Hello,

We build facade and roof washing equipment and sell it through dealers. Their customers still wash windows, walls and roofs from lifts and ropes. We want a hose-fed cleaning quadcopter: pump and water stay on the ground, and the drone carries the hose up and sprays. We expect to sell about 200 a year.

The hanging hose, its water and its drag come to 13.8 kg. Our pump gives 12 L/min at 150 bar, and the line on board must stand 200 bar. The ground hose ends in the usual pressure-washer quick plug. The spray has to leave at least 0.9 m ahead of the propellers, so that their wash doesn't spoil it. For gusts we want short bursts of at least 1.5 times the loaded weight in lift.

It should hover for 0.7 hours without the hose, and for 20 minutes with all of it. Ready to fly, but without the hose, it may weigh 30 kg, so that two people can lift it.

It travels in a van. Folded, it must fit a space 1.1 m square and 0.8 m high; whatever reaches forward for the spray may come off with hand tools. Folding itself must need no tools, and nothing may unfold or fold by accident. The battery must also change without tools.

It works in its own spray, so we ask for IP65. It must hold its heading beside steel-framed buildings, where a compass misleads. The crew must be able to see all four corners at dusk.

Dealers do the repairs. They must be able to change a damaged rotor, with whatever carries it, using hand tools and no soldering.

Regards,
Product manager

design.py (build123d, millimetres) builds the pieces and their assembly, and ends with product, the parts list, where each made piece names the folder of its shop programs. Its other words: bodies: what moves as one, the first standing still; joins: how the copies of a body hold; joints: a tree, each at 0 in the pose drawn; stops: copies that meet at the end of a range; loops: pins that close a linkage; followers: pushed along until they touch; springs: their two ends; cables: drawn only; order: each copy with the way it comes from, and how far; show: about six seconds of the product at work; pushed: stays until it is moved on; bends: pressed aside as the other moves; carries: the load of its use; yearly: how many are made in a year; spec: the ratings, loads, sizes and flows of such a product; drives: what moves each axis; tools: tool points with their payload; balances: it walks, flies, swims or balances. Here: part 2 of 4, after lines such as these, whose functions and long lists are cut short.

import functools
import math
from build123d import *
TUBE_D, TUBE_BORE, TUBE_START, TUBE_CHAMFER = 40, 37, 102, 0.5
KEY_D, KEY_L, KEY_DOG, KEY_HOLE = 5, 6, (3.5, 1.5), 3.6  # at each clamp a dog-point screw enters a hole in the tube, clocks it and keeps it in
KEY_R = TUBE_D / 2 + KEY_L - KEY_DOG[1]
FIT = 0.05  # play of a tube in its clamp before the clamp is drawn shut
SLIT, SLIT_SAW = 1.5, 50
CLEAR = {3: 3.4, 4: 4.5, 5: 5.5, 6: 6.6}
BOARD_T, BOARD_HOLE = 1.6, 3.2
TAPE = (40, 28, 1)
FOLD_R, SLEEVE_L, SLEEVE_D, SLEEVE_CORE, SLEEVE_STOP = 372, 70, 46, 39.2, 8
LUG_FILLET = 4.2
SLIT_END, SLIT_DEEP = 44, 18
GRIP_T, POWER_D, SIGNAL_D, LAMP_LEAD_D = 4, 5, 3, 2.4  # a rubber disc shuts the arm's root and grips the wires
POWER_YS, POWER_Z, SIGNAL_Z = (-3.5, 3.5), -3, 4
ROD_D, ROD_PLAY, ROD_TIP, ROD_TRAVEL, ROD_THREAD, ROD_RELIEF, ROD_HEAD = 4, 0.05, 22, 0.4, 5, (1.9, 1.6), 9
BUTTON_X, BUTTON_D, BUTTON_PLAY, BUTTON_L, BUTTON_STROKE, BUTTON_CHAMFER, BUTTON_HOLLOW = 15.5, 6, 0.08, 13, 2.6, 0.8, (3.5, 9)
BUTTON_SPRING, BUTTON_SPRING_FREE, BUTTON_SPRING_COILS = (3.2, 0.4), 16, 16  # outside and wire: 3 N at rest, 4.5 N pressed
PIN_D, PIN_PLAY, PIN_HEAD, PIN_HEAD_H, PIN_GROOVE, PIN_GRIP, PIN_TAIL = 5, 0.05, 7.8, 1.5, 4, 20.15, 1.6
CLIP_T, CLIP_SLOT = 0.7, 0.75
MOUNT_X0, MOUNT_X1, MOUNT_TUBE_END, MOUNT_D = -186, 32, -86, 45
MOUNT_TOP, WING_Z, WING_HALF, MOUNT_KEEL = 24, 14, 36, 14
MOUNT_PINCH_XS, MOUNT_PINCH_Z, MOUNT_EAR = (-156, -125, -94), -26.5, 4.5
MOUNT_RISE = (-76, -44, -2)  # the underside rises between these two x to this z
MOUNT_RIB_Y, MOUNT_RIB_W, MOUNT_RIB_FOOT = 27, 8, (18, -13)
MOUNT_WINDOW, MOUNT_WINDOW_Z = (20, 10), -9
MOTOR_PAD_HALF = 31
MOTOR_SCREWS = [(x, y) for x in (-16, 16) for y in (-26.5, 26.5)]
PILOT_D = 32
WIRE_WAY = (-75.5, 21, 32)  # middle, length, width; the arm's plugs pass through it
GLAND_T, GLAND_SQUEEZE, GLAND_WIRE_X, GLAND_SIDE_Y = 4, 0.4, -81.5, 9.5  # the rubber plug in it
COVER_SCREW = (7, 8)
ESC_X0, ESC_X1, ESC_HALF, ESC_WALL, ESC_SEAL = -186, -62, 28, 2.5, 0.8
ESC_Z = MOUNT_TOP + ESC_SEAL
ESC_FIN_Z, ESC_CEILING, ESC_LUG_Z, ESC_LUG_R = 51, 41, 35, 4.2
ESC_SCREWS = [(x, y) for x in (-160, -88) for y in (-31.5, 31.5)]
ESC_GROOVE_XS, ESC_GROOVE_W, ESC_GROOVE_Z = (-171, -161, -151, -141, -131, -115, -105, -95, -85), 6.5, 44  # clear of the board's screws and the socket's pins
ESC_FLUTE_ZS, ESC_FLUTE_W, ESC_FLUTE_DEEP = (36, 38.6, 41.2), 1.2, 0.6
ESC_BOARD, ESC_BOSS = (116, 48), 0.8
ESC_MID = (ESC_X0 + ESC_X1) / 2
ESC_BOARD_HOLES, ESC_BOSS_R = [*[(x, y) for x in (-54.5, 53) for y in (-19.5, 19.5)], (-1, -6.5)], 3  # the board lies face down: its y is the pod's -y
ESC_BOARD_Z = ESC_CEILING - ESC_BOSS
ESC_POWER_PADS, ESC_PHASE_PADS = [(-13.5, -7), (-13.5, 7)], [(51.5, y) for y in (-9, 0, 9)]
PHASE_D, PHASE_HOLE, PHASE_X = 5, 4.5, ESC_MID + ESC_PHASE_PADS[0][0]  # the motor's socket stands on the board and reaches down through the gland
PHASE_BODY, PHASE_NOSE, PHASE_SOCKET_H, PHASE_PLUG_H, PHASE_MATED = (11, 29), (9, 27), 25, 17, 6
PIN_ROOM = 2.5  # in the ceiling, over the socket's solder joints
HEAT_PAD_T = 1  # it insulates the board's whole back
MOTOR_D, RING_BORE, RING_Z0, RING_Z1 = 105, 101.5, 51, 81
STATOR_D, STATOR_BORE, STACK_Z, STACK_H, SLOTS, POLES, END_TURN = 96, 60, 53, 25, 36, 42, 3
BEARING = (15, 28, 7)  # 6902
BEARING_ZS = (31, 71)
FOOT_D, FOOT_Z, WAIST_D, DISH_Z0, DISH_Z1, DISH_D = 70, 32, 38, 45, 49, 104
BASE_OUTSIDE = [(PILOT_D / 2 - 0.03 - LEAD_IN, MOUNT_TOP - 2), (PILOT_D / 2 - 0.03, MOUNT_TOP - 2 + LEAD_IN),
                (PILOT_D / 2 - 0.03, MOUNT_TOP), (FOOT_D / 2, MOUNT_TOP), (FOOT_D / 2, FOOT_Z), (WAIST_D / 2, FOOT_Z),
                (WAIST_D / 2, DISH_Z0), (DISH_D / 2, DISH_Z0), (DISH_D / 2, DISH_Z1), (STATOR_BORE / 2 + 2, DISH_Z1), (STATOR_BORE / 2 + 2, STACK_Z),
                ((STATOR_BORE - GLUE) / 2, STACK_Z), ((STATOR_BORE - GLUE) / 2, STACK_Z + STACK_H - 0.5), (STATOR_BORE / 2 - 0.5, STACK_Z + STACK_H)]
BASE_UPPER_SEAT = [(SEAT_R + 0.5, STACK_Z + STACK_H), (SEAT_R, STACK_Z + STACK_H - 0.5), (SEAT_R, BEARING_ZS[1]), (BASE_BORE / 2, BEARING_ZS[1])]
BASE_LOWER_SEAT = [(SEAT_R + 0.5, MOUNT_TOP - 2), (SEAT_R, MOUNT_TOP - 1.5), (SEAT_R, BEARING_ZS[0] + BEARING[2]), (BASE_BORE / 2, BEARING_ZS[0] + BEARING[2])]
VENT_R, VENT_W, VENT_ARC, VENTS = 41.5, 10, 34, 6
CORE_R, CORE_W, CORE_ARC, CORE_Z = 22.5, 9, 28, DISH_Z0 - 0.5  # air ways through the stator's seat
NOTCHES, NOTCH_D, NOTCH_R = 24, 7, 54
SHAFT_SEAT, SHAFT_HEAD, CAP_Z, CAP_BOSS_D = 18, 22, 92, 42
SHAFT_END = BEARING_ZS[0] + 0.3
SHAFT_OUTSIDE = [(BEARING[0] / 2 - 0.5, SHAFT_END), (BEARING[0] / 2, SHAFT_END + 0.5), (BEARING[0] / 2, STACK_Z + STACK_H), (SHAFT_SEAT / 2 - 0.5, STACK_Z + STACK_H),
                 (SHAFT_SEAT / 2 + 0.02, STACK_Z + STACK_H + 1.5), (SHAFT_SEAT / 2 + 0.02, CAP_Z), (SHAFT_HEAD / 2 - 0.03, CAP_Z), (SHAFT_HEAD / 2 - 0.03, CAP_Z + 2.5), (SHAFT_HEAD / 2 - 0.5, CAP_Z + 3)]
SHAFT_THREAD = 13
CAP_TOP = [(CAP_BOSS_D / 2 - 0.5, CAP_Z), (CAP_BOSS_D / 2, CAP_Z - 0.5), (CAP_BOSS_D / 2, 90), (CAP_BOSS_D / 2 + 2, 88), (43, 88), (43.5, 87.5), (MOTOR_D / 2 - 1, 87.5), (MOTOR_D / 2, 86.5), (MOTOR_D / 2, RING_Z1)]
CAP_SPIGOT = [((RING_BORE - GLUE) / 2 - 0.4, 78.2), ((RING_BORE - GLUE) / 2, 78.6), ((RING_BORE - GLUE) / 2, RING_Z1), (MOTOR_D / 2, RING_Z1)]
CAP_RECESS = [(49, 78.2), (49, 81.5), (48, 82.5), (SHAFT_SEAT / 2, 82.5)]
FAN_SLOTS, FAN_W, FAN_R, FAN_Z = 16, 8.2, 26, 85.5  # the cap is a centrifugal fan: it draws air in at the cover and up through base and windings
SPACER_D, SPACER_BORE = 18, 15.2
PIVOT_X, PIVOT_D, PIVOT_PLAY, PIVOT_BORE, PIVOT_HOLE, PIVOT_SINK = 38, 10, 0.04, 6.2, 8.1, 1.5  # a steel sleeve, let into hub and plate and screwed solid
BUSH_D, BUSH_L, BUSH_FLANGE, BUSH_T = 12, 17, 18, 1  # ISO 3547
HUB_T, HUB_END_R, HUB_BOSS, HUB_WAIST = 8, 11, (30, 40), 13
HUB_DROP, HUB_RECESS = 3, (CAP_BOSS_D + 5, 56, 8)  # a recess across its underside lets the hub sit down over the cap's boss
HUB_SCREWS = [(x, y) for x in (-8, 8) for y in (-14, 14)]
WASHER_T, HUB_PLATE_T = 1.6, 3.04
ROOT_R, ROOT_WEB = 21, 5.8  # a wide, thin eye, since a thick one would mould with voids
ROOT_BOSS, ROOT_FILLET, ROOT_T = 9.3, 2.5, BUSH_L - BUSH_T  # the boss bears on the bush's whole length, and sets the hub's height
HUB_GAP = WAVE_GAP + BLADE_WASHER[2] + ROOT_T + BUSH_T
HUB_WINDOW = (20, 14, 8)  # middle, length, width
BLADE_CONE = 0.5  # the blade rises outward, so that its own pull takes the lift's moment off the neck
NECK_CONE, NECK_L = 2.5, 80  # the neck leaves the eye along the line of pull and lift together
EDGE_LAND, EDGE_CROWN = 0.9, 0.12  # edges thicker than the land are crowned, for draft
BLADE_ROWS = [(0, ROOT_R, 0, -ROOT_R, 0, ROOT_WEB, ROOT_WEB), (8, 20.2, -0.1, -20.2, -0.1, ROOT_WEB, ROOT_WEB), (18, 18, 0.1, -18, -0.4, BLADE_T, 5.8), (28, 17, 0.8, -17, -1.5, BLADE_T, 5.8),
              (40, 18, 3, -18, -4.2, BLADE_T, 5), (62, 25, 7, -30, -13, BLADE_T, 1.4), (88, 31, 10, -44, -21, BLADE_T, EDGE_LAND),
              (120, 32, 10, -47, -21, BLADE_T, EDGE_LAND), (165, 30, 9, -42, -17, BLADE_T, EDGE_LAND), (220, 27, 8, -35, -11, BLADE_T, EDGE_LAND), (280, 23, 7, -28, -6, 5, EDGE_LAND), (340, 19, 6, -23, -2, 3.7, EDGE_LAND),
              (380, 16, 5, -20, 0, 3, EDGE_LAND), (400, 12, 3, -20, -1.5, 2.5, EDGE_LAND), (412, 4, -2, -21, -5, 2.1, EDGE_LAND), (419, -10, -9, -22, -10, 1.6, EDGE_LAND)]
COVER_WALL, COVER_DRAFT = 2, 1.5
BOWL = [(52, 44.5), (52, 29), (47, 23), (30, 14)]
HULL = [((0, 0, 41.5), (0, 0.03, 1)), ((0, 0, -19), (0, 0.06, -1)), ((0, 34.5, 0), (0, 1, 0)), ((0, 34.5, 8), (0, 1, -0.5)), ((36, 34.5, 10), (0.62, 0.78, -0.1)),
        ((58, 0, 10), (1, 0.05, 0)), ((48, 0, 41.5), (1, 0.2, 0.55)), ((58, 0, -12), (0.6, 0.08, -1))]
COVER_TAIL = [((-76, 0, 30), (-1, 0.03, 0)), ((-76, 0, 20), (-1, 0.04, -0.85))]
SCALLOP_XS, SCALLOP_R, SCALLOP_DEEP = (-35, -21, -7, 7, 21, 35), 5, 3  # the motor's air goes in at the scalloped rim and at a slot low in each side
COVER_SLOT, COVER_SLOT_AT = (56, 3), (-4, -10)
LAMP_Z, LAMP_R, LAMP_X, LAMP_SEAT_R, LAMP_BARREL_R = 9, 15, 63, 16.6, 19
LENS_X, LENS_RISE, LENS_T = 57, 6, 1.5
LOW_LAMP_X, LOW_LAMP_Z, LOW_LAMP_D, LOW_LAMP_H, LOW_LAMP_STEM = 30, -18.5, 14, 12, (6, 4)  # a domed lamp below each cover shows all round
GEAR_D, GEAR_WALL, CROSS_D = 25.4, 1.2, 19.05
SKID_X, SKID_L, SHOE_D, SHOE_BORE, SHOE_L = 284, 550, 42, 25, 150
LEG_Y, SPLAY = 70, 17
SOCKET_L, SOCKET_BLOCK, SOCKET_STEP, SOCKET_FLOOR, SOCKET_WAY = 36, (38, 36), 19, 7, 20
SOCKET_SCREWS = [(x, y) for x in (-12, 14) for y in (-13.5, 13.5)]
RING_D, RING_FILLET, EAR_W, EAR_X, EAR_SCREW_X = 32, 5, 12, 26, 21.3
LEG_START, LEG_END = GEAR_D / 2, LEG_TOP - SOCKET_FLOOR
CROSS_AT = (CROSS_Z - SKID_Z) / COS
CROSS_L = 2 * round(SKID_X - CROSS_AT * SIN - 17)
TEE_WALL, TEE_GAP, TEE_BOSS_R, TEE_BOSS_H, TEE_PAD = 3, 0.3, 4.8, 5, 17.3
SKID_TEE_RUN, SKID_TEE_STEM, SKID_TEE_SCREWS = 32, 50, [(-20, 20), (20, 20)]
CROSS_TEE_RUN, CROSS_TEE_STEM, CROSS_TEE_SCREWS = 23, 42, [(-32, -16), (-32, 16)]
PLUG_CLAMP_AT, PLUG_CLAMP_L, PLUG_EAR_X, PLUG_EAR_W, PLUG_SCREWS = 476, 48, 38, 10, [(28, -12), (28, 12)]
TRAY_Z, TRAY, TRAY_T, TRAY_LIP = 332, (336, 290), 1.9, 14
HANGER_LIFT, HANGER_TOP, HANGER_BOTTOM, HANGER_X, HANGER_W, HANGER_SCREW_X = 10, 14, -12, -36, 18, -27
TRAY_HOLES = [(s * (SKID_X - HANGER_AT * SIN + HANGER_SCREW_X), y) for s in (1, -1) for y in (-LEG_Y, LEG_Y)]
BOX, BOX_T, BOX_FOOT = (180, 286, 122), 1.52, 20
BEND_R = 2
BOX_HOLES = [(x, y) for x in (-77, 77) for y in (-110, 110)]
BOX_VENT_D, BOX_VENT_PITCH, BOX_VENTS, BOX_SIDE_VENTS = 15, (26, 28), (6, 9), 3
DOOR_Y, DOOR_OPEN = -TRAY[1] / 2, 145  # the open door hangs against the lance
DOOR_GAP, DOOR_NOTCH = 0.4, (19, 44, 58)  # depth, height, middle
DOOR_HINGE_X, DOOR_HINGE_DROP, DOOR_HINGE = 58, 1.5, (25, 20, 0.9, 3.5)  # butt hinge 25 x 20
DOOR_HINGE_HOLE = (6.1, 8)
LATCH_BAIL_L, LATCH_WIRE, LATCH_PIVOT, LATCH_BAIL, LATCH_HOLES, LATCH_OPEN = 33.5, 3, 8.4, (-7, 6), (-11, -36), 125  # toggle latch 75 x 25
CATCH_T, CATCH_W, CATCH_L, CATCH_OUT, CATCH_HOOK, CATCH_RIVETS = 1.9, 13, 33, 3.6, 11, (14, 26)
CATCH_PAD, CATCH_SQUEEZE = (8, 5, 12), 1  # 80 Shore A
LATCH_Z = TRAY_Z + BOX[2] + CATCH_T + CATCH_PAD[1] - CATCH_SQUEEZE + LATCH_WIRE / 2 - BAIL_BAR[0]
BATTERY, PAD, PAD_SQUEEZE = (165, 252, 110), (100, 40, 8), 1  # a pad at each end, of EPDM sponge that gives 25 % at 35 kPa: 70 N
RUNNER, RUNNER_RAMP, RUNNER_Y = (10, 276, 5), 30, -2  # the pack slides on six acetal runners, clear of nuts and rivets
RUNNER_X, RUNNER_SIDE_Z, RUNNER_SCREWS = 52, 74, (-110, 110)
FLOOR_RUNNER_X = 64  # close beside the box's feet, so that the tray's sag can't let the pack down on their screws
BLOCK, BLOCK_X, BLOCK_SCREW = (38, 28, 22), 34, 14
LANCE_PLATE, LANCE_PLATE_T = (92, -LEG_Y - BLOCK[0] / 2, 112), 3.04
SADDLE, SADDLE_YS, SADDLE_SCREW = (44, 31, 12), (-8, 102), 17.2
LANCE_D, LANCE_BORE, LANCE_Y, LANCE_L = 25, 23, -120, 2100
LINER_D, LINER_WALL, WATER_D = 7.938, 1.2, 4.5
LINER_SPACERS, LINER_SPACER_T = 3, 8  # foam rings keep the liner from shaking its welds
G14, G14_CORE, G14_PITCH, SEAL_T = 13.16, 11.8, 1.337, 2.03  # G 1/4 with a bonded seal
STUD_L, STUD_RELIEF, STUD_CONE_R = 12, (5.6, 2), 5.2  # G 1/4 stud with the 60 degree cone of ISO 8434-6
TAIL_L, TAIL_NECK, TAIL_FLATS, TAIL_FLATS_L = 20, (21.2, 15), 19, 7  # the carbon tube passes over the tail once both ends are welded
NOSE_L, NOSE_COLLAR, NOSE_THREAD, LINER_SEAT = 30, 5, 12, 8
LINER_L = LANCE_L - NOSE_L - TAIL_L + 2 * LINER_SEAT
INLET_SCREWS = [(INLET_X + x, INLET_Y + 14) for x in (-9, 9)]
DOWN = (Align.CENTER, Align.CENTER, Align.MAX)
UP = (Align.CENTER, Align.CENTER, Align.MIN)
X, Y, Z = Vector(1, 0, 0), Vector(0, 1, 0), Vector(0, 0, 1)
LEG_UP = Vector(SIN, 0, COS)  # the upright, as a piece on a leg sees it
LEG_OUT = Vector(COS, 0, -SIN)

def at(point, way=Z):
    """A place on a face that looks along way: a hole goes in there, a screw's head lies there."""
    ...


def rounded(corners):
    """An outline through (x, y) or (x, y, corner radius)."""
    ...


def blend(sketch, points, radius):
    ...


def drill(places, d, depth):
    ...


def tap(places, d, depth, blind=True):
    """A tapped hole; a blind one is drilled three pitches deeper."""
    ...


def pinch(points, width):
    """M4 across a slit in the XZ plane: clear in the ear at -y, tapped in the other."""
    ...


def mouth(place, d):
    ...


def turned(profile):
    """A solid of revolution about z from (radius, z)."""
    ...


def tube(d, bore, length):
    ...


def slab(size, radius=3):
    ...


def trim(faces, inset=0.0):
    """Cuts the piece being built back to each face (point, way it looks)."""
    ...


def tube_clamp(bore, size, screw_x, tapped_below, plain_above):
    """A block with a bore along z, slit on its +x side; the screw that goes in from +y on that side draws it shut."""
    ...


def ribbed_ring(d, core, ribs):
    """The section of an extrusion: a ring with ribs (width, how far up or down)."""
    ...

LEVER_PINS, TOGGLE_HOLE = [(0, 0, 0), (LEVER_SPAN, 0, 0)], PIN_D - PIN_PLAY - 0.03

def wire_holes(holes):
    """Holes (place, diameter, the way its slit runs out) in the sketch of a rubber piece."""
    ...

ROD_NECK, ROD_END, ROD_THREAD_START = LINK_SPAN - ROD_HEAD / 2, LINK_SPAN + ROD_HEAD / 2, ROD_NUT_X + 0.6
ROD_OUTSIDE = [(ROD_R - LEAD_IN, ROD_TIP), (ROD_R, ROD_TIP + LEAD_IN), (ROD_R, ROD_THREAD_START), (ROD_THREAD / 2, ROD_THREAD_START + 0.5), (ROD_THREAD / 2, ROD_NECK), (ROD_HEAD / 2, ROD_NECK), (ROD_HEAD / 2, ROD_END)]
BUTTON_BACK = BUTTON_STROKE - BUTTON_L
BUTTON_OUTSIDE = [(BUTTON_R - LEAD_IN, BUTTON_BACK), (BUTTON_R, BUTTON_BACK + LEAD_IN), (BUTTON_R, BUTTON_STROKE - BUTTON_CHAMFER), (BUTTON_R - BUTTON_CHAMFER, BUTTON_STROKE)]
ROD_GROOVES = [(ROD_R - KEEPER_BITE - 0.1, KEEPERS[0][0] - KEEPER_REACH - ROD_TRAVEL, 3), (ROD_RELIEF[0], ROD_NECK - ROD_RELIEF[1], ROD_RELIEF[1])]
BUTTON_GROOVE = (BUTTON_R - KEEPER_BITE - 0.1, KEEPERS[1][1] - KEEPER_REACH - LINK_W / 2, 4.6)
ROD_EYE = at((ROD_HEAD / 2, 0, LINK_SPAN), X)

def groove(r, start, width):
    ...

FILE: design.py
def make_link_rod():
    with BuildPart() as rod:
        add(turned([(0, ROD_TIP), *ROD_OUTSIDE, (0, ROD_END)]))
        for sizes in ROD_GROOVES:
            groove(*sizes)
        drill([ROD_EYE], TOGGLE_HOLE, ROD_HEAD)
    return rod.part


def make_lock_button():
    with BuildPart() as button:
        add(turned([(0, BUTTON_BACK), *BUTTON_OUTSIDE, (0, BUTTON_STROKE)]))
        groove(*BUTTON_GROOVE)
        drill([at((0, 0, BUTTON_BACK), -Z)], *BUTTON_HOLLOW)
    return button.part


BUTTON_SPRING_L = BUTTON_HOLLOW[1] + BUTTON_STROKE


def make_button_spring():
    outside, wire = BUTTON_SPRING
    return tube(outside, outside - 2 * wire, BUTTON_SPRING_L)


PIN_R = (PIN_D - PIN_PLAY) / 2
PIN_END = -PIN_GRIP - CLIP_SLOT - PIN_TAIL


def make_fold_pin():
    return turned([(0, PIN_HEAD_H), (PIN_HEAD / 2 - 0.4, PIN_HEAD_H), (PIN_HEAD / 2, PIN_HEAD_H - 0.4), (PIN_HEAD / 2, 0), (PIN_R, 0), (PIN_R, -PIN_GRIP), (PIN_GROOVE / 2, -PIN_GRIP),
                   (PIN_GROOVE / 2, -PIN_GRIP - CLIP_SLOT), (PIN_R, -PIN_GRIP - CLIP_SLOT), (PIN_R, PIN_END + 0.4), (PIN_R - 0.4, PIN_END), (0, PIN_END)])


# ================================================================ motor mount and controller
def mount_section():
    with BuildSketch() as section:
        add(ribbed_ring(MOUNT_D, SLEEVE_CORE, [(MOUNT_KEEL, MOUNT_PINCH_Z - MOUNT_EAR - 0.5)]))
        side = [MOUNT_RIB_FOOT, (MOUNT_RIB_Y, -3), (MOUNT_RIB_Y, WING_Z), (WING_HALF + 0.5, WING_Z), (WING_HALF + 0.5, MOUNT_TOP + 0.5)]
        add(rounded(side + [(-y, z) for y, z in side[::-1]]))
        Circle(SLEEVE_CORE / 2, mode=Mode.SUBTRACT)
    return section.sketch


def esc_outline(front):
    """The controller's footprint with its four screw lugs."""
    with BuildSketch() as outline:
        with Locations(((ESC_X0 + front) / 2, 0)):
            RectangleRounded(front - ESC_X0, 2 * ESC_HALF, 4)
        for x, y in ESC_SCREWS:
            s = math.copysign(1, y)
            add(rounded([(x - 9, s * (ESC_HALF - 1)), (x - 9, s * ESC_HALF), (x - ESC_LUG_R, s * ESC_HALF, 3.3), (x - ESC_LUG_R, y + s * ESC_LUG_R, ESC_LUG_R - 0.1),
                         (x + ESC_LUG_R, y + s * ESC_LUG_R, ESC_LUG_R - 0.1), (x + ESC_LUG_R, s * ESC_HALF, 3.3), (x + 9, s * ESC_HALF), (x + 9, s * (ESC_HALF - 1))]))
    return outline.sketch


MOUNT_BELLY, MOUNT_EAR_Z = -MOUNT_D / 2 - 0.5, MOUNT_PINCH_Z - MOUNT_EAR
MOUNT_SIDE = [(MOUNT_X0, MOUNT_TOP), (MOUNT_X0, WING_Z), (MOUNT_X0 + 16, MOUNT_BELLY),
              *[c for x in MOUNT_PINCH_XS for c in ((x - 8, MOUNT_BELLY, LUG_FILLET), (x - 3.5, MOUNT_EAR_Z, 4), (x + 3.5, MOUNT_EAR_Z, 4), (x + 8, MOUNT_BELLY, LUG_FILLET))],
              (MOUNT_RISE[0], MOUNT_BELLY), (MOUNT_RISE[1], MOUNT_RISE[2], 12), (MOUNT_X1, MOUNT_RISE[2]), (MOUNT_X1, MOUNT_TOP)]


def mount_plan():
    pad = [(-50, ESC_HALF - 1), (-50, ESC_HALF), (-34, ESC_HALF, 8), (-26, MOTOR_PAD_HALF, 8), (MOUNT_X1 - 9, MOTOR_PAD_HALF, 6), (MOUNT_X1, MOUNT_D / 2 + 0.5)]
    footprint = esc_outline(-30)
    with BuildSketch() as plan:
        add(footprint)
        add(rounded(pad + [(p[0], -p[1], *p[2:]) for p in pad[::-1]]))
    return plan.sketch


MOUNT_RIB_XS = sorted({x for x, _ in ESC_SCREWS})
MOUNT_KEY = at((MOUNT_RIB_XS[0], -KEY_R, 0), -Y)
MOUNT_WINDOW_XS, MOUNT_WINDOW_Y = [(a + b) / 2 for a, b in zip(MOUNT_PINCH_XS, MOUNT_PINCH_XS[1:])], 13


def mount_flanks():
    """What is milled from each side, behind, between and before the ribs, in x and z."""
    edges = [MOUNT_X0 - 6, *[x + s * MOUNT_RIB_W / 2 for x in MOUNT_RIB_XS for s in (-1, 1)], MOUNT_X1 + 6]
    foot = MOUNT_RIB_FOOT[1]
    return [rounded([(x, z, LUG_FILLET) for x, z in ((a, foot), (b, foot), (b, WING_Z), (a, WING_Z))]) for a, b in zip(edges[0::2], edges[1::2])]


def make_motor_mount():
    section, plan = mount_section(), mount_plan()
    with BuildPart() as mount:
        extrude(Plane.YZ.offset(MOUNT_X0) * section, MOUNT_X1 - MOUNT_X0, dir=X)
        extrude(Plane.XZ * rounded(MOUNT_SIDE), WING_HALF + 1, both=True, mode=Mode.INTERSECT)
        extrude(plan, 40, both=True, mode=Mode.INTERSECT)
        for side in (1, -1):
            for flank in mount_flanks():
                extrude(Plane.XZ.offset(-side * MOUNT_D / 2) * flank, MOUNT_RIB_Y - MOUNT_D / 2, dir=Y * side, mode=Mode.SUBTRACT)
            with BuildSketch(Plane.XZ.offset(-side * MOUNT_WINDOW_Y)):
                with Locations(*[(x, MOUNT_WINDOW_Z) for x in MOUNT_WINDOW_XS]):
                    SlotOverall(*MOUNT_WINDOW)
            extrude(amount=MOUNT_RIB_Y - MOUNT_WINDOW_Y, dir=Y * side, mode=Mode.SUBTRACT)
        drill([at((MOUNT_X0, 0, 0), -X)], TUBE_D + FIT, MOUNT_TUBE_END - MOUNT_X0)
        mouth(at((MOUNT_X0, 0, 0), -X), TUBE_D + FIT)
        tap([MOUNT_KEY * Pos(0, 0, MOUNT_RIB_Y - KEY_R)], KEY_D, MOUNT_RIB_Y - TUBE_BORE / 2, blind=False)
        with Locations((0, 0, -SLIT_DEEP)):
            Box(-2 * MOUNT_X0, SLIT, 20, align=DOWN, mode=Mode.SUBTRACT)
        pinch([(x, MOUNT_PINCH_Z) for x in MOUNT_PINCH_XS], MOUNT_KEEL)
        with BuildSketch(Plane.XY.offset(MOUNT_TOP)):
            Circle(PILOT_D / 2)
            with Locations((WIRE_WAY[0], 0)):
                RectangleRounded(*WIRE_WAY[1:], 5)
        extrude(amount=-MOUNT_TOP, mode=Mode.SUBTRACT)
        mouth(at((0, 0, MOUNT_TOP)), PILOT_D)
        drill([at((x, y, MOUNT_TOP)) for x, y in MOTOR_SCREWS], CLEAR[4], MOUNT_TOP - WING_Z)
        tap([at((x, y, MOUNT_TOP)) for x, y in ESC_SCREWS], 3, MOUNT_TOP - WING_Z, blind=False)
        tap([at((COVER_SCREW[0], s * MOUNT_D / 2, COVER_SCREW[1]), Y * s) for s in (1, -1)], 3, 8, blind=False)
    return mount.part


def esc_room():
    with BuildSketch() as room:
        with Locations((ESC_MID, 0)):
            RectangleRounded(ESC_X1 - ESC_X0 - 2 * ESC_WALL, 2 * (ESC_HALF - ESC_WALL), 3.3)
    return room.sketch


ESC_BOSSES = [(ESC_MID + x, -y) for x, y in ESC_BOARD_HOLES]


def esc_bed(inset=0.0):
    """The ceiling between the five bosses that carry the board, where the heat pad lies."""
    (rear, y), _, (front, _), _, middle = ESC_BOSSES
    boss, corner, wall = ESC_BOSS_R + inset, 3.3 - inset, ESC_WALL + inset
    side = [(ESC_X0 + wall, y - boss, corner), (rear + boss, y - boss, boss), (rear + boss, ESC_HALF - wall, corner),
            (front - boss, ESC_HALF - wall, corner), (front - boss, y - boss, boss), (ESC_X1 - wall, y - boss, corner)]
    with BuildSketch() as bed:
        add(rounded(side + [(x, -y, r) for x, y, r in side[::-1]]))
        with Locations(middle):
            Circle(boss, mode=Mode.SUBTRACT)
    return bed.sketch


def pin_room():
    with BuildSketch() as room:
        with Locations((PHASE_X, 0)):
            RectangleRounded(*PHASE_NOSE, 3.3)
    return room.sketch


def phase_nose(grow=0.0):
    """The mating section of the motor's socket; its two round corners key it."""
    x, y = (size / 2 + grow for size in PHASE_NOSE)
    return rounded([(x, y, 4 + grow), (-x, y, 1.5 + grow), (-x, -y, 1.5 + grow), (x, -y, 4 + grow)])


ESC_SIDE = [(ESC_X0, ESC_Z), (ESC_X1, ESC_Z), (ESC_X1, ESC_FIN_Z - 3), (ESC_X1 - 3, ESC_FIN_Z), (ESC_X0 + 3, ESC_FIN_Z), (ESC_X0, ESC_FIN_Z - 3)]


def make_controller_housing():
    outline, room, bed, pins = esc_outline(ESC_X1), esc_room(), esc_bed(), pin_room()
    with BuildPart() as housing:
        extrude(Plane.XY.offset(ESC_Z) * outline, ESC_LUG_Z - ESC_Z, dir=Z)
        with BuildSketch(Plane.XY.offset(ESC_Z)):
            with Locations((ESC_MID, 0)):
                RectangleRounded(ESC_X1 - ESC_X0, 2 * ESC_HALF, 4)
        extrude(amount=ESC_FIN_Z - ESC_Z)
        extrude(Plane.XZ * rounded(ESC_SIDE), WING_HALF + 1, both=True, mode=Mode.INTERSECT)
        with Locations(*[(x, 0, ESC_GROOVE_Z) for x in ESC_GROOVE_XS]):
            Box(ESC_GROOVE_W, 3 * ESC_HALF, 20, align=UP, mode=Mode.SUBTRACT)
        extrude(Plane.XY.offset(ESC_Z) * room, ESC_BOARD_Z - ESC_Z, dir=Z, mode=Mode.SUBTRACT)
        extrude(Plane.XY.offset(ESC_BOARD_Z) * bed, ESC_BOSS, dir=Z, mode=Mode.SUBTRACT)
        extrude(Plane.XY.offset(ESC_CEILING) * pins, PIN_ROOM, dir=Z, mode=Mode.SUBTRACT)
        with Locations(*[(ESC_MID, side * ESC_HALF, z) for side in (1, -1) for z in ESC_FLUTE_ZS]):
            Box(ESC_X1 - ESC_X0, 2 * ESC_FLUTE_DEEP, ESC_FLUTE_W, align=UP, mode=Mode.SUBTRACT)
        drill([at((x, y, ESC_LUG_Z)) for x, y in ESC_SCREWS], CLEAR[3], ESC_LUG_Z - ESC_Z)
        tap([at((x, y, ESC_BOARD_Z), -Z) for x, y in ESC_BOSSES], 3, 6)
    return housing.part


def make_controller_gasket():
    outline = esc_outline(ESC_X1)
    with BuildPart() as gasket:
        with BuildSketch():
            add(outline)
            with Locations((ESC_MID, 0)):
                RectangleRounded(ESC_X1 - ESC_X0 - 7, 2 * ESC_HALF - 7, 3, mode=Mode.SUBTRACT)
            with Locations(*ESC_SCREWS):
                Circle(CLEAR[3] / 2, mode=Mode.SUBTRACT)
        extrude(amount=1)
    return gasket.part


def make_controller_board():
    with BuildPart() as board:
        with BuildSketch():
            RectangleRounded(*ESC_BOARD, 3)
            with Locations(*ESC_BOARD_HOLES):
                Circle(BOARD_HOLE / 2, mode=Mode.SUBTRACT)
            with Locations(*ESC_PHASE_PADS):
                Circle(PHASE_HOLE / 2, mode=Mode.SUBTRACT)
        extrude(amount=BOARD_T)
    return board.part


def make_wire_gland():
    window, x = phase_nose(-GLAND_SQUEEZE / 2), GLAND_WIRE_X - WIRE_WAY[0]
    with BuildPart() as gland:
        with BuildSketch():
            RectangleRounded(WIRE_WAY[1] + 2 * GLAND_SQUEEZE, WIRE_WAY[2] + 2 * GLAND_SQUEEZE, 5 + GLAND_SQUEEZE)
            with Locations((PHASE_X - WIRE_WAY[0], 0)):
                add(window, mode=Mode.SUBTRACT)
            wire_holes([*[((x, y), POWER_D, 180) for y in POWER_YS], ((x, GLAND_SIDE_Y), SIGNAL_D, 180), ((x, -GLAND_SIDE_Y), LAMP_LEAD_D, 180)])
        extrude(amount=GLAND_T)
    return gland.part


def make_heat_pad():
    bed, pins = esc_bed(0.3), pin_room()
    with BuildPart() as pad:
        with BuildSketch():
            add(bed)
            add(pins, mode=Mode.SUBTRACT)
        extrude(amount=HEAT_PAD_T)
    return pad.part


# ================================================================ motor
def kidneys(radius, width, arc):
    with BuildSketch() as slots:
        for k in range(VENTS):
            with BuildLine(mode=Mode.PRIVATE):
                middle = CenterArc((0, 0), radius, 360 / VENTS * k - arc / 2, arc)
            SlotArc(middle, width)
    return slots.sketch


def make_motor_base():
    vents, cores = kidneys(VENT_R, VENT_W, VENT_ARC), kidneys(CORE_R, CORE_W, CORE_ARC)
    with BuildPart() as base:
        add(turned(BASE_OUTSIDE + BASE_UPPER_SEAT + BASE_LOWER_SEAT[::-1]))
        extrude(Plane.XY.offset(DISH_Z0) * vents, DISH_Z1 - DISH_Z0, dir=Z, mode=Mode.SUBTRACT)
        extrude(Plane.XY.offset(CORE_Z) * cores, STACK_Z + STACK_H - CORE_Z, dir=Z, mode=Mode.SUBTRACT)
        with Locations((0, 0, DISH_Z0)):
            with PolarLocations(NOTCH_R, NOTCHES):
                Cylinder(NOTCH_D / 2, DISH_Z1 - DISH_Z0, align=UP, mode=Mode.SUBTRACT)
        tap([at((x, y, MOUNT_TOP), -Z) for x, y in MOTOR_SCREWS], 4, FOOT_Z - MOUNT_TOP, blind=False)
    return base.part


def make_rotor_cap():
    with BuildPart() as cap:
        add(turned([(SHAFT_SEAT / 2, CAP_Z - 0.5), (SHAFT_SEAT / 2 + 0.5, CAP_Z), *CAP_TOP, *CAP_SPIGOT[2::-1], *CAP_RECESS]))
        with BuildSketch(Plane.XY.offset(FAN_Z)):
            with PolarLocations(MOTOR_D / 2, FAN_SLOTS):
                SlotCenterToCenter(MOTOR_D - 2 * FAN_R, FAN_W)
        extrude(amount=CAP_RECESS[0][1] - FAN_Z, mode=Mode.SUBTRACT)
        tap([at((x, y, CAP_Z)) for x, y in HUB_SCREWS], 4, 12, blind=False)
    return cap.part


def make_rotor_ring():
    return tube(MOTOR_D, RING_BORE, RING_Z1 - RING_Z0)


def make_rotor_shaft():
    with BuildPart() as shaft:
        add(turned([(0, SHAFT_END), *SHAFT_OUTSIDE, (0, CAP_Z + 3)]))
        tap([at((0, 0, SHAFT_END), -Z)], 6, SHAFT_THREAD)
    return shaft.part


def make_bearing_spacer():
    return tube(SPACER_D, SPACER_BORE, BEARING_ZS[1] - BEARING_ZS[0] - BEARING[2])


# ================================================================ propeller
def hub_outline():
    end, (boss_x, boss_y) = PIVOT_X + HUB_END_R, HUB_BOSS
    quarter = [(end, HUB_END_R, HUB_END_R - 0.1), (boss_x / 2 + 6, HUB_WAIST, 8), (boss_x / 2 - 1, boss_y / 2, 5)]
    half = quarter + [(-x, y, r) for x, y, r in quarter[::-1]]
    return rounded(half + [(x, -y, r) for x, y, r in half[::-1]])


def hub_boss():
    boss_x, boss_y = HUB_BOSS[0] / 2 - 1, HUB_BOSS[1] / 2 - 0.5
    return rounded([(x * boss_x, y * boss_y, 5.5) for x, y in ((1, 1), (-1, 1), (-1, -1), (1, -1))])


def hub_recess():
    with BuildSketch() as recess:
        RectangleRounded(*HUB_RECESS)
    return recess.sketch


def make_hub():
    outline, boss, recess = hub_outline(), hub_boss(), hub_recess()
    with BuildPart() as hub:
        extrude(outline, HUB_T, dir=Z)
        extrude(boss, HUB_T + HUB_GAP, dir=Z)
        top = HUB_T + HUB_GAP
        drill([at((0, 0, top))], SHAFT_HEAD, top)
        extrude(recess, HUB_DROP, dir=Z, mode=Mode.SUBTRACT)
        mouth(at((0, 0, HUB_DROP), -Z), SHAFT_HEAD)
        drill([at((x, y, top)) for x, y in HUB_SCREWS], CLEAR[4], top)
        seats = [at((x, 0, HUB_T)) for x in (-PIVOT_X, PIVOT_X)]
        drill(seats, PIVOT_D, PIVOT_SINK)
        tap(seats, 6, HUB_T, blind=False)
    return hub.part


PIVOT_R, SPIGOT_R, PIVOT_TOP = (PIVOT_D - PIVOT_PLAY) / 2, (PIVOT_HOLE - PIVOT_PLAY) / 2, HUB_GAP + HUB_PLATE_T - 0.3
PIVOT_OUTSIDE = [(SPIGOT_R - 0.3, PIVOT_TOP), (SPIGOT_R, PIVOT_TOP - 0.3), (SPIGOT_R, HUB_GAP), (PIVOT_R, HUB_GAP), (PIVOT_R, 0.3 - PIVOT_SINK), (PIVOT_R - 0.3, -PIVOT_SINK)]


def make_pivot_sleeve():
    return turned([(PIVOT_BORE / 2, PIVOT_TOP), *PIVOT_OUTSIDE, (PIVOT_BORE / 2, -PIVOT_SINK)])

def make_hub_plate():
    outline = hub_outline()
    with BuildPart() as plate:
        with BuildSketch():
            add(outline)
            Circle(7, mode=Mode.SUBTRACT)
            with Locations((HUB_WINDOW[0], 0), (-HUB_WINDOW[0], 0)):
                SlotOverall(*HUB_WINDOW[1:], rotation=90, mode=Mode.SUBTRACT)
            with Locations(*HUB_SCREWS):
                Circle(CLEAR[4] / 2, mode=Mode.SUBTRACT)
            with Locations((PIVOT_X, 0), (-PIVOT_X, 0)):
                Circle(PIVOT_HOLE / 2, mode=Mode.SUBTRACT)
        extrude(amount=HUB_PLATE_T)
    return plate.part


CHORD_STEPS = (0, 0.08, 0.25, 0.5, 0.75, 1)


def camber_line(row, hand):
    """Points from the leading to the trailing edge, each with the blade's half thickness there."""
    x, lead_y, lead_z, trail_y, trail_z, thick, land = row
    arch_h = 0.04 * (lead_y - trail_y) * min(x / 60, 1)
    out = max(x - ROOT_BOSS, 0)
    rise = min(out, NECK_L) * math.tan(math.radians(NECK_CONE)) + max(out - NECK_L, 0) * math.tan(math.radians(BLADE_CONE))
    fullness = (0, 0.68, 1, 0.82, 0.42, 0)
    return [(Vector(x, hand * (lead_y + (trail_y - lead_y) * t), rise + lead_z + (trail_z - lead_z) * t + 4 * arch_h * t * (1 - t)), land / 2 + (thick - land) / 2 * f) for t, f in zip(CHORD_STEPS, fullness)]


def aerofoil(row, hand):
    line = camber_line(row, hand)
    upper, lower = [p + Z * h for p, h in line], [p - Z * h for p, h in line]
    crown = Y * hand * EDGE_CROWN * (row[-1] - EDGE_LAND) / 2
    for side in (upper, lower):
        side[0], side[-1] = side[0] - crown, side[-1] + crown
    return Wire([Edge.make_spline(upper, parameters=list(CHORD_STEPS)), Edge.make_spline([upper[-1], line[-1][0], lower[-1]]),
                 Edge.make_spline(lower[::-1], parameters=[1 - t for t in CHORD_STEPS[::-1]]), Edge.make_spline([lower[0], line[0][0], upper[0]])])


GATE_FLAT = 0.4  # on the root, where the runner is cut off


def blade(hand):
    """hand 1 turns anticlockwise, seen from above."""
    sections = [aerofoil(row, hand) for row in BLADE_ROWS]
    eye = Face(sections[0]).split(Plane.XZ, Keep.BOTTOM)
    half = [(ROOT_BOSS + 2 * ROOT_FILLET, ROOT_WEB / 3, 0), (ROOT_BOSS + 0.1, ROOT_WEB / 2, ROOT_FILLET), (ROOT_BOSS, ROOT_T / 2, 0), (0, ROOT_T / 2, 0)]
    boss = turned([*[(r, -z, blended) for r, z, blended in half[::-1]], *half])
    with BuildPart() as piece:
        add(Solid.make_loft(sections))
        revolve(eye, Axis.Z, 180)
        add(Rot(0, 0, 180) * boss)
        trim([((GATE_FLAT - ROOT_R, 0, 0), -X)])
        drill([at((0, 0, ROOT_T / 2))], BUSH_D - 0.08, ROOT_T)
        mouth(at((0, 0, ROOT_T / 2)), BUSH_D - 0.08)
    return piece.part


def make_blade_ccw():
    return blade(1)


def make_blade_cw():
    return blade(-1)


# ================================================================ pod cover and lamp
def about_lamp(profile):
    return Pos(0, 0, LAMP_Z) * Rot(0, 90, 0) * Rot(0, 0, -90) * turned(profile)


@functools.cache
def cover_body(inset):
    """The half of the pod at +y as a solid, that far inside its skin, before its rim and tail are cut."""
    with BuildPart() as hull:
        with Locations((-20, 10, 10)):
            Box(200, 60, 100)
        trim(HULL, inset)
        fillet([e for e in hull.edges() if e.center().Y > -19 and e.center().X > -119], 5 - inset)
        if inset:  # the lip behind the lamp board
            trim([((LENS_X - BOARD_T - 1, 0, 0), (1, 0.03, 0))])
    (r0, z0), (r1, z1), (r2, z2), (r3, z3) = BOWL
    bowl = turned([(0, z0 + 6), (r0 - inset, z0 + 6), (r1 - inset, z1 + 0.35 * inset, 5), (r2 - 0.6 * inset, z2 + 0.8 * inset, 5), (r3, z3 + 1.15 * inset), (0, z3 + 1.15 * inset)])
    with BuildPart() as body:
        add(hull.part)
        add(Rot(0, 0, -90) * bowl)
        if inset:  # the seat of lens and lamp board, between two lips
            add(about_lamp([(0, 40), (LAMP_R - 0.6, 40), (LAMP_R - 0.6, LENS_X - BOARD_T - 0.3), (LAMP_SEAT_R, LENS_X - BOARD_T - 0.05), (LAMP_SEAT_R, LAMP_X - 2), (LAMP_R + 0.1, LAMP_X - 1.75), (LAMP_R + 0.1, LAMP_X + 3), (0, LAMP_X + 3)]))
        else:
            add(about_lamp([(0, 44), (LAMP_BARREL_R + 1, 44), (LAMP_BARREL_R, LAMP_X - 1.5), (LAMP_BARREL_R - 1.2, LAMP_X - 0.3), (LAMP_R - 1, LAMP_X + 0.3), (0, LAMP_X + 0.3)]))
        split(bisect_by=Plane.XZ, keep=Keep.BOTTOM)
    return body.part


COVER_CUTS = COVER_TAIL + [((0, 0, BOWL[0][1] + 0.3), (0, 0.02, 1))]
WELL_R, WELL_FLOOR = 4, MOUNT_D / 2 + COVER_WALL
LOW_LAMP = at((LOW_LAMP_X, 0, LOW_LAMP_Z), -Z)


def cover_well(inset):
    """The screw's well (inset 0), or the boss that holds it."""
    floor = WELL_FLOOR - inset
    return at((COVER_SCREW[0], floor, COVER_SCREW[1]), Y) * turned([(0, 0), (WELL_R - 0.6 + 0.8 * inset, 0), (WELL_R + 0.8 * inset, 14), (0, 14)])


def cover_outside():
    with BuildPart() as outside:
        add(cover_body(0))
        trim(COVER_CUTS)
        add(cover_well(0), mode=Mode.SUBTRACT)
        with Locations(*[at((x, 0, BOWL[0][1] + SCALLOP_R - SCALLOP_DEEP - 0.5), Y) for x in SCALLOP_XS]):
            Cone(SCALLOP_R - 1.2, SCALLOP_R, BOWL[0][0] + 1, align=UP, mode=Mode.SUBTRACT)
        with BuildSketch(Plane((COVER_SLOT_AT[0], MOUNT_D / 2 - COVER_WALL, COVER_SLOT_AT[1]), x_dir=X, z_dir=Y)):
            SlotOverall(*COVER_SLOT)
        extrude(amount=8, taper=-2 * COVER_DRAFT, mode=Mode.SUBTRACT)
    return outside.part


def cover_room():
    with BuildPart() as room:
        add(cover_body(COVER_WALL))
        add(cover_well(COVER_WALL), mode=Mode.SUBTRACT)
        with BuildSketch():  # the notch round the controller
            Polygon((-90, 0), (ESC_X1 + 1, 0), (ESC_X1 + 0.4, ESC_HALF + 0.4), (-90, ESC_HALF + 0.4), align=None)
        extrude(amount=50)
        with Locations(at((COVER_SCREW[0], WELL_FLOOR, COVER_SCREW[1]), Y)):
            Cylinder(CLEAR[3] / 2, COVER_WALL + 0.5, align=DOWN)
        with Locations(LOW_LAMP):  # half of the lower lamp's flat seat, and of the way for its stem
            Cylinder(LOW_LAMP_D / 2 + 0.1, 5, align=UP)
            Cylinder(LOW_LAMP_STEM[0] / 2 + 0.1, 10)
    return room.part


@functools.cache
def make_pod_cover_left():
    outside, room = cover_outside(), cover_room()
    with BuildPart() as cover:
        add(outside)
        add(room, mode=Mode.SUBTRACT)
    return cover.part


def make_pod_cover_right():
    left = make_pod_cover_left()
    with BuildPart() as cover:
        mirror(left, about=Plane.XZ)
    return cover.part


LENS_FLANGE = LAMP_X - LENS_X - 2.05


def lens_body(inset):
    top = LAMP_X - LENS_X
    with BuildPart() as body:
        with BuildSketch(Plane.XZ):
            with BuildLine():
                if inset:
                    Polyline((0, top + LENS_RISE - inset), (0, 0), (LAMP_R - 0.7, 0), (LAMP_R - 0.9, LENS_FLANGE - inset), (LAMP_R - inset - 0.1, LENS_FLANGE - inset + 0.4), (LAMP_R - inset - 0.3, top))
                else:
                    Polyline((0, top + LENS_RISE), (0, 0), (LAMP_SEAT_R - 0.1, 0), (LAMP_SEAT_R - 0.2, LENS_FLANGE), (LAMP_R, LENS_FLANGE), (LAMP_R - 0.2, top + 0.6))
                r, z = (LAMP_R - inset - 0.3, top) if inset else (LAMP_R - 0.2, top + 0.6)
                rise = top + LENS_RISE - inset - z
                RadiusArc((0, z + rise), (r, z), (r * r + rise * rise) / (2 * rise))
            make_face()
        revolve(axis=Axis.Z)
    return body.part


def make_lens():
    outside, room = lens_body(0), lens_body(LENS_T)
    with BuildPart() as lens:
        add(outside)
        add(room, mode=Mode.SUBTRACT)
    return lens.part


def make_lamp_board():
    with BuildPart() as board:
        Cylinder(LAMP_SEAT_R - 0.1, BOARD_T, align=UP)
    return board.part


# ================================================================ landing gear
def make_leg():
    with BuildPart() as leg:
        add(tube(GEAR_D, GEAR_D - 2 * GEAR_WALL, LEG_END - LEG_START))
        drill([at((0, GEAR_D, CROSS_AT - LEG_START), Y)], CLEAR[3], 2 * GEAR_D)
    return leg.part


def make_skid():
    with BuildPart() as skid:
        add(tube(GEAR_D, GEAR_D - 2 * GEAR_WALL, SKID_L))
        drill([at((GEAR_D, 0, SKID_L / 2 + y), X) for y in (-LEG_Y, LEG_Y)], CLEAR[3], 2 * GEAR_D)
    return skid.part


def make_cross_tube():
    return tube(CROSS_D, CROSS_D - 2 * GEAR_WALL, CROSS_L)


def make_skid_sleeve():
    return tube(SHOE_D, SHOE_BORE, SHOE_L)


def eared_ring(ear_x, ear_w, tongue=None):
    """A ring round a leg with pinch ears toward ear_x, and a tongue (x, width) on the other side."""
    with BuildSketch() as outline:
        Circle(RING_D / 2)
        lugs = [(ear_x, ear_w)] + ([tongue] if tongue else [])
        for x, w in lugs:
            with Locations((x / 2, 0)):
                RectangleRounded(abs(x), w, 1.5)
        blend(outline, [(math.copysign(math.sqrt(RING_D ** 2 - w * w) / 2, x), s * w / 2) for x, w in lugs for s in (1, -1)], RING_FILLET)
    return outline.sketch


def slit_leg_ring(way):
    with Locations((way * 30, 0, 0)):
        Box(40, SLIT, 120, mode=Mode.SUBTRACT)


SOCKET_SEATS = [at(LEG_OUT * x + Y * y, LEG_UP) for x, y in SOCKET_SCREWS]
SOCKET_PINCH_Z = 8 - SOCKET_L


def socket_block():
    half_x, half_y = SOCKET_BLOCK[0] / 2, SOCKET_BLOCK[1] / 2
    side = [(half_x, half_y, 4), (-half_x, half_y, 4), (-half_x, EAR_W / 2, RING_FILLET), (-EAR_X, EAR_W / 2, 1.5)]
    return rounded(side + [(x, -y, r) for x, y, r in side[::-1]])


def make_leg_socket():
    ring, block = eared_ring(-EAR_X, EAR_W), socket_block()
    with BuildPart() as socket:
        extrude(Plane.XY.offset(-SOCKET_L) * ring, SOCKET_L - SOCKET_STEP, dir=Z)
        extrude(Plane.XY.offset(-SOCKET_STEP) * block, SOCKET_STEP + 10, dir=Z)
        trim([((0, 0, 0), LEG_UP)])
        drill([at((0, 0, -SOCKET_L), -Z)], GEAR_D + FIT, SOCKET_L - SOCKET_FLOOR)
        mouth(at((0, 0, -SOCKET_L), -Z), GEAR_D + FIT)
        drill([at((0, 0, 10))], SOCKET_WAY, 20)
        with Locations((-SLIT_DEEP, 0, 0)):
            Box(20, SLIT, 120, mode=Mode.SUBTRACT)
        pinch([(-EAR_SCREW_X, SOCKET_PINCH_Z)], EAR_W)
        tap(SOCKET_SEATS, 4, 9)
    return socket.part


HANGER_SEAT = at(LEG_OUT * HANGER_SCREW_X - LEG_UP * HANGER_LIFT, -LEG_UP)


def make_tray_clamp():
    outline = eared_ring(EAR_X, EAR_W, (HANGER_X, HANGER_W))
    with BuildPart() as clamp:
        extrude(Plane.XY.offset(HANGER_BOTTOM) * outline, HANGER_TOP - HANGER_BOTTOM, dir=Z)
        trim([(-LEG_UP * HANGER_LIFT, -LEG_UP)])
        drill([at((0, 0, HANGER_TOP))], GEAR_D + FIT, 40)
        mouth(at((0, 0, HANGER_TOP)), GEAR_D + FIT)
        slit_leg_ring(1)
        pinch([(EAR_SCREW_X, 0)], EAR_W)
        tap([HANGER_SEAT], 5, 12)
    return clamp.part


def make_plug_clamp():
    outline = eared_ring(PLUG_EAR_X, PLUG_EAR_W)
    with BuildPart() as clamp:
        extrude(outline, PLUG_CLAMP_L / 2, both=True)
        drill([at((0, 0, PLUG_CLAMP_L / 2))], GEAR_D + FIT, PLUG_CLAMP_L)
        mouth(at((0, 0, -PLUG_CLAMP_L / 2), -Z), GEAR_D + FIT)
        slit_leg_ring(1)
        drill([at((x, PLUG_EAR_W / 2, z), Y) for x, z in PLUG_SCREWS], CLEAR[4], PLUG_EAR_W)
    return clamp.part


def pipe(angle, d, start, end):
    """A round bar in the XY plane that leaves the origin at that angle."""
    return Rot(0, 0, angle) * Rot(0, 90, 0) * Pos(0, 0, start) * Solid.make_cylinder(d / 2, end - start)


def tee_outside(run_angle, run, stem_angle, stem_d, stem, screws):
    """Half a tee as a solid. It lies on z = TEE_GAP, and the ends of its pipes lean for draft."""
    lean = math.tan(math.radians(COVER_DRAFT))
    with BuildPart() as outside:
        for angle, d, start, end in ((run_angle, GEAR_D, -run, run), (stem_angle, stem_d, 0, stem)):
            way = X.rotate(Axis.Z, angle)
            bar = pipe(angle, d + 2 * TEE_WALL - (0.6 if start == 0 else 0), start, end)
            for point, face in [(way * end, way + Z * lean)] + [(way * start, Z * lean - way)] * (start < 0):
                bar = bar.split(Plane(origin=point, z_dir=face), Keep.BOTTOM)
            add(bar)
        way = X.rotate(Axis.Z, stem_angle)
        for x, y in screws:  # each screw's boss, tied to the stem by a web
            foot = way * way.dot(Vector(x, y))
            with BuildSketch():
                SlotCenterPoint(((x + foot.X) / 2, (y + foot.Y) / 2), (x, y), 2 * TEE_BOSS_R)
            extrude(amount=TEE_BOSS_H, taper=2)
        Cone(TEE_BOSS_R + 0.5, TEE_BOSS_R - 0.3, TEE_PAD, align=UP)  # seat of the bolt through the run
        split(bisect_by=Plane.XY.offset(TEE_GAP), keep=Keep.TOP)
    return outside.part


def tee_room(run_angle, run, stem_angle, stem_d, stem, screws):
    with BuildPart() as room:
        add(pipe(run_angle, GEAR_D + 0.02, -run - 5, run + 5))
        add(pipe(stem_angle, stem_d, 0, stem + 5))
        with Locations(*screws, (0, 0)):
            Cone(CLEAR[3] / 2 + 0.15, CLEAR[3] / 2 - 0.05, 20, align=UP)
    return room.part


def tee(*sizes):
    outside, room = tee_outside(*sizes), tee_room(*sizes)
    with BuildPart() as half:
        add(outside)
        add(room, mode=Mode.SUBTRACT)
    return half.part


SKID_TEE = (0, SKID_TEE_RUN, 90, GEAR_D, SKID_TEE_STEM, SKID_TEE_SCREWS)
CROSS_TEE_LEFT = (90 + SPLAY, CROSS_TEE_RUN, 180, CROSS_D, CROSS_TEE_STEM, CROSS_TEE_SCREWS)
CROSS_TEE_RIGHT = (90 - SPLAY, CROSS_TEE_RUN, 0, CROSS_D, CROSS_TEE_STEM, [(-x, y) for x, y in CROSS_TEE_SCREWS])


def make_skid_tee_half():
    return tee(*SKID_TEE)


def make_cross_tee_left():
    return tee(*CROSS_TEE_LEFT)


def make_cross_tee_right():
    return tee(*CROSS_TEE_RIGHT)


# ================================================================ tray and battery box (z from the tray's top)
def angle_section(a, corner, b, t, radius=BEND_R):
    """The section of a sheet with one square bend; a, corner and b lie on the bend's outer side."""
    u, v = (Vector(*a) - Vector(*corner)).normalized(), (Vector(*b) - Vector(*corner)).normalized()
    inner = [Vector(*b) + u * t, Vector(*corner) + (u + v) * t, Vector(*a) + v * t]
    return rounded([a, (*corner, radius + t), b, (inner[0].X, inner[0].Y), (inner[1].X, inner[1].Y, radius), (inner[2].X, inner[2].Y)])


HINGE_XS = [s * DOOR_HINGE_X + k * DOOR_HINGE_HOLE[1] for s in (-1, 1) for k in (-1, 1)]
LIP_RELIEF, HINGE_RIVET_HOLE, LATCH_RIVET_HOLE, CATCH_HOLE = (3, 7), 2.1, 4.1, 3.1
TRAY_RIVET_SEATS = [at((x, DOOR_Y, -DOOR_HINGE_DROP - DOOR_HINGE_HOLE[0]), -Y) for x in HINGE_XS]
RUNNER_YS = [RUNNER_Y + y for y in RUNNER_SCREWS]
RUNNER_HOLES, FLOOR_RUNNER_HOLES = ([(s * x, y) for s in (-1, 1) for y in RUNNER_YS] for x in (RUNNER_X, FLOOR_RUNNER_X))


def tray_plan():
    with BuildSketch() as plan:
        RectangleRounded(*TRAY, 8)
        with Locations((0, DOOR_Y), (0, -DOOR_Y)):
            RectangleRounded(BOX[0] + 2 * LIP_RELIEF[0], 2 * LIP_RELIEF[1], 1, mode=Mode.SUBTRACT)
        with Locations(*TRAY_HOLES):
            Circle(CLEAR[5] / 2, mode=Mode.SUBTRACT)
        with Locations(*BOX_HOLES):
            Circle(CLEAR[4] / 2, mode=Mode.SUBTRACT)
        with Locations(*FLOOR_RUNNER_HOLES):
            Circle(CLEAR[3] / 2, mode=Mode.SUBTRACT)
    return plan.sketch


def make_battery_tray():
    plan, lip = tray_plan(), angle_section((DOOR_Y + 20, 0), (DOOR_Y, 0), (DOOR_Y, -TRAY_LIP), TRAY_T)
    stop = angle_section((TRAY_STOP_Y - 20, -TRAY_T), (TRAY_STOP_Y, -TRAY_T), (TRAY_STOP_Y, TRAY_LIP - TRAY_T), TRAY_T)
    with BuildPart() as tray:
        extrude(plan, TRAY_T, dir=-Z)
        extrude(Plane.YZ * lip, BOX[0] / 2, both=True)
        extrude(Plane.YZ * stop, BOX[0] / 2, both=True)
        drill(TRAY_RIVET_SEATS, HINGE_RIVET_HOLE, TRAY_T)
    return tray.part


BOX_Y0 = DOOR_Y + BOX_T + 0.1
BOX_Y1 = BOX_Y0 + BOX[1] + 0.5
TRAY_STOP_Y = BOX_Y1 + TRAY_T  # the tray's front lip stands up, and backs the foot of the box's front wall against the pack
BOX_SETBACK, BOX_RELIEF, CLINCH_D = BEND_R + BOX_T, 2, 5.4
BOX_SIDE_END = BOX_Y1 - BOX_SETBACK - BOX_RELIEF
BOX_FRONT_HALF, BOX_FRONT_FOOT = BOX[0] / 2 - BOX_SETBACK - BOX_RELIEF, 5
BOX_VENT_YS = [(k - (BOX_VENTS[1] - 1) / 2) * BOX_VENT_PITCH[1] + 10 for k in range(BOX_VENTS[1])]
BOX_VENT_XS = [(k - (BOX_VENTS[0] - 1) / 2) * BOX_VENT_PITCH[0] for k in range(BOX_VENTS[0])]
BOX_VENT_ZS = [BOX[2] / 2 + (k - (BOX_SIDE_VENTS - 1) / 2) * BOX_VENT_PITCH[0] for k in range(BOX_SIDE_VENTS)]


def make_battery_box():
    half, high, t = BOX[0] / 2, BOX[2], BOX_T
    outer = [(half - BOX_FOOT, 0), (half, 0, BOX_SETBACK), (half, high, BOX_SETBACK)]
    inner = [(half - t, high - t, BEND_R), (half - t, t, BEND_R), (half - BOX_FOOT, t)]
    flip = lambda points: [(-p[0], *p[1:]) for p in points[::-1]]
    section = rounded(outer + flip(outer) + flip(inner) + inner)
    front = angle_section((BOX_SIDE_END - 1, high), (BOX_Y1, high), (BOX_Y1, BOX_FRONT_FOOT), t)
    with BuildPart() as box:
        extrude(Plane.XZ.offset(-BOX_Y0) * section, BOX_SIDE_END - BOX_Y0, dir=Y)
        extrude(Plane.YZ * front, BOX_FRONT_HALF, both=True)
        drill([at((x, y, high)) for x in BOX_VENT_XS for y in BOX_VENT_YS], BOX_VENT_D, t)
        drill([at((half, y, z), X) for z in BOX_VENT_ZS for y in BOX_VENT_YS], BOX_VENT_D, BOX[0])
        drill([at((x, y, t)) for x, y in BOX_HOLES], CLINCH_D, t)
        drill([at((0, DOOR_Y + y, high)) for y in CATCH_RIVETS], CATCH_HOLE, t)
        drill([at((x, y, high)) for x, y in RUNNER_HOLES], CLEAR[3], t)
        drill([at((half, y, RUNNER_SIDE_Z), X) for y in RUNNER_YS], CLEAR[3], BOX[0])
    return box.part


def make_battery_door():
    """Flat, with x across and y up."""
    with BuildPart() as door:
        with BuildSketch():
            with Locations((0, BOX[2] / 2)):
                RectangleRounded(BOX[0], BOX[2] - 2 * DOOR_GAP, 3)
            with Locations((BOX[0] / 2, DOOR_NOTCH[2]), (-BOX[0] / 2, DOOR_NOTCH[2])):
                RectangleRounded(2 * DOOR_NOTCH[0], DOOR_NOTCH[1], 6, mode=Mode.SUBTRACT)
            with Locations(*[(x, DOOR_HINGE_HOLE[0] - DOOR_HINGE_DROP) for x in HINGE_XS]):
                Circle(HINGE_RIVET_HOLE / 2, mode=Mode.SUBTRACT)
            with Locations(*[(0, LATCH_Z - TRAY_Z + h) for h in LATCH_HOLES]):
                Circle(LATCH_RIVET_HOLE / 2, mode=Mode.SUBTRACT)
        extrude(amount=BOX_T)
    return door.part


def make_edge_trim():  # guards the leads in the door's notch
    depth, high, middle = DOOR_NOTCH
    with BuildPart() as guard:
        for reach, z0, z1, mode in ((3, -1, BOX_T + 1, Mode.ADD), (-1.2, -1, BOX_T + 1, Mode.SUBTRACT)):
            with BuildSketch(Plane.XY.offset(z0)):
                with Locations((BOX[0] / 2, middle)):
                    RectangleRounded(2 * (depth + reach), high + 2 * reach, 6 + reach)
            extrude(amount=z1 - z0, mode=mode)
        trim([((BOX[0] / 2 - BOX_T - 1, 0, 0), X)])
        add(make_battery_door(), mode=Mode.SUBTRACT)
    return guard.part


def make_latch_catch():
    section = angle_section((CATCH_L, 0), (-CATCH_OUT, 0), (-CATCH_OUT, CATCH_HOOK), CATCH_T)
    with BuildPart() as catch:
        extrude(Plane.YZ * section, CATCH_W / 2, both=True)
        drill([at((0, y, CATCH_T)) for y in CATCH_RIVETS], CATCH_HOLE, CATCH_T)
    return catch.part


def make_catch_pad():  # it lies in the catch's bend, and gives as the latch goes over centre
    long, high, wide = CATCH_PAD
    with BuildPart() as pad:
        extrude(rounded([(0, 0, BEND_R), (long, 0), (long, high), (0, high)]), wide, dir=Z)
    return pad.part


RAMP_L = RUNNER[2] / math.tan(math.radians(RUNNER_RAMP))
RUNNER_SEATS = [at((0, y, 0), -Z) for y in RUNNER_SCREWS]


def make_battery_runner():
    wide, long, high = RUNNER
    with BuildPart() as runner:
        extrude(Plane.YZ * rounded([(-long / 2, 0), (long / 2, 0), (long / 2 - RAMP_L, high), (RAMP_L - long / 2, high)]), wide / 2, both=True)
        tap(RUNNER_SEATS, 3, high, blind=False)
    return runner.part


def make_battery_pad():
    return slab(PAD)


def make_mounting_pad():
    return slab(TAPE)


# ================================================================ lance
BLOCK_HOLES = [(x, leg + y) for leg in (-LEG_Y, LEG_Y) for x in (-BLOCK_X, BLOCK_X) for y in (-BLOCK_SCREW, BLOCK_SCREW)]
SADDLE_HOLES = [(x, y) for y in SADDLE_YS for x in (-SADDLE_SCREW, SADDLE_SCREW)]


def make_lance_block():
    return tube_clamp(CROSS_D, BLOCK, BLOCK_SCREW, False, True)


def make_lance_saddle():
    return tube_clamp(LANCE_D, SADDLE, SADDLE_SCREW, True, False)


def make_lance_plate():
    width, y0, y1 = LANCE_PLATE
    with BuildPart() as plate:
        with BuildSketch():
            with Locations((0, (y0 + y1) / 2)):
                RectangleRounded(width, y1 - y0, 4)
            with Locations(*BLOCK_HOLES, *SADDLE_HOLES, *INLET_SCREWS):
                Circle(CLEAR[4] / 2, mode=Mode.SUBTRACT)
        extrude(amount=LANCE_PLATE_T)
    return plate.part


def make_lance_liner():
    return tube(LINER_D, LINER_D - 2 * LINER_WALL, LINER_L)


def stud(shoulder):
    """The outside of a hose stud that points down from that shoulder, from its tip on."""
    tip = shoulder - STUD_L
    return [(G14 / 2 - 0.8, tip), (G14 / 2, tip + 0.8), (G14 / 2, shoulder)]


def stud_cone(shoulder):
    tip = shoulder - STUD_L
    return [(STUD_CONE_R, tip), (WATER_D / 2, tip + (STUD_CONE_R - WATER_D / 2) / math.tan(math.radians(30)))]


TAIL_SHOULDER = -TAIL_NECK[1]
PLUG_R = LANCE_BORE / 2 - 0.05
TAIL_OUTSIDE = [*stud(TAIL_SHOULDER), (TAIL_NECK[0] / 2 - 1, TAIL_SHOULDER), (TAIL_NECK[0] / 2, TAIL_SHOULDER + 1), (TAIL_NECK[0] / 2, 0), (PLUG_R, 1)]
TAIL_PLUG = [(PLUG_R - 0.5, TAIL_L), (PLUG_R, TAIL_L - 0.5)]
NOSE_OUTSIDE = [(PLUG_R - 0.5, -NOSE_L), (PLUG_R, 0.5 - NOSE_L), (PLUG_R, 0), (LANCE_D / 2, 0), (LANCE_D / 2, NOSE_COLLAR)]
LINER_FIT = 8


def make_liner_spacer():
    return tube(LANCE_BORE + 1, LINER_D - 0.4, LINER_SPACER_T)
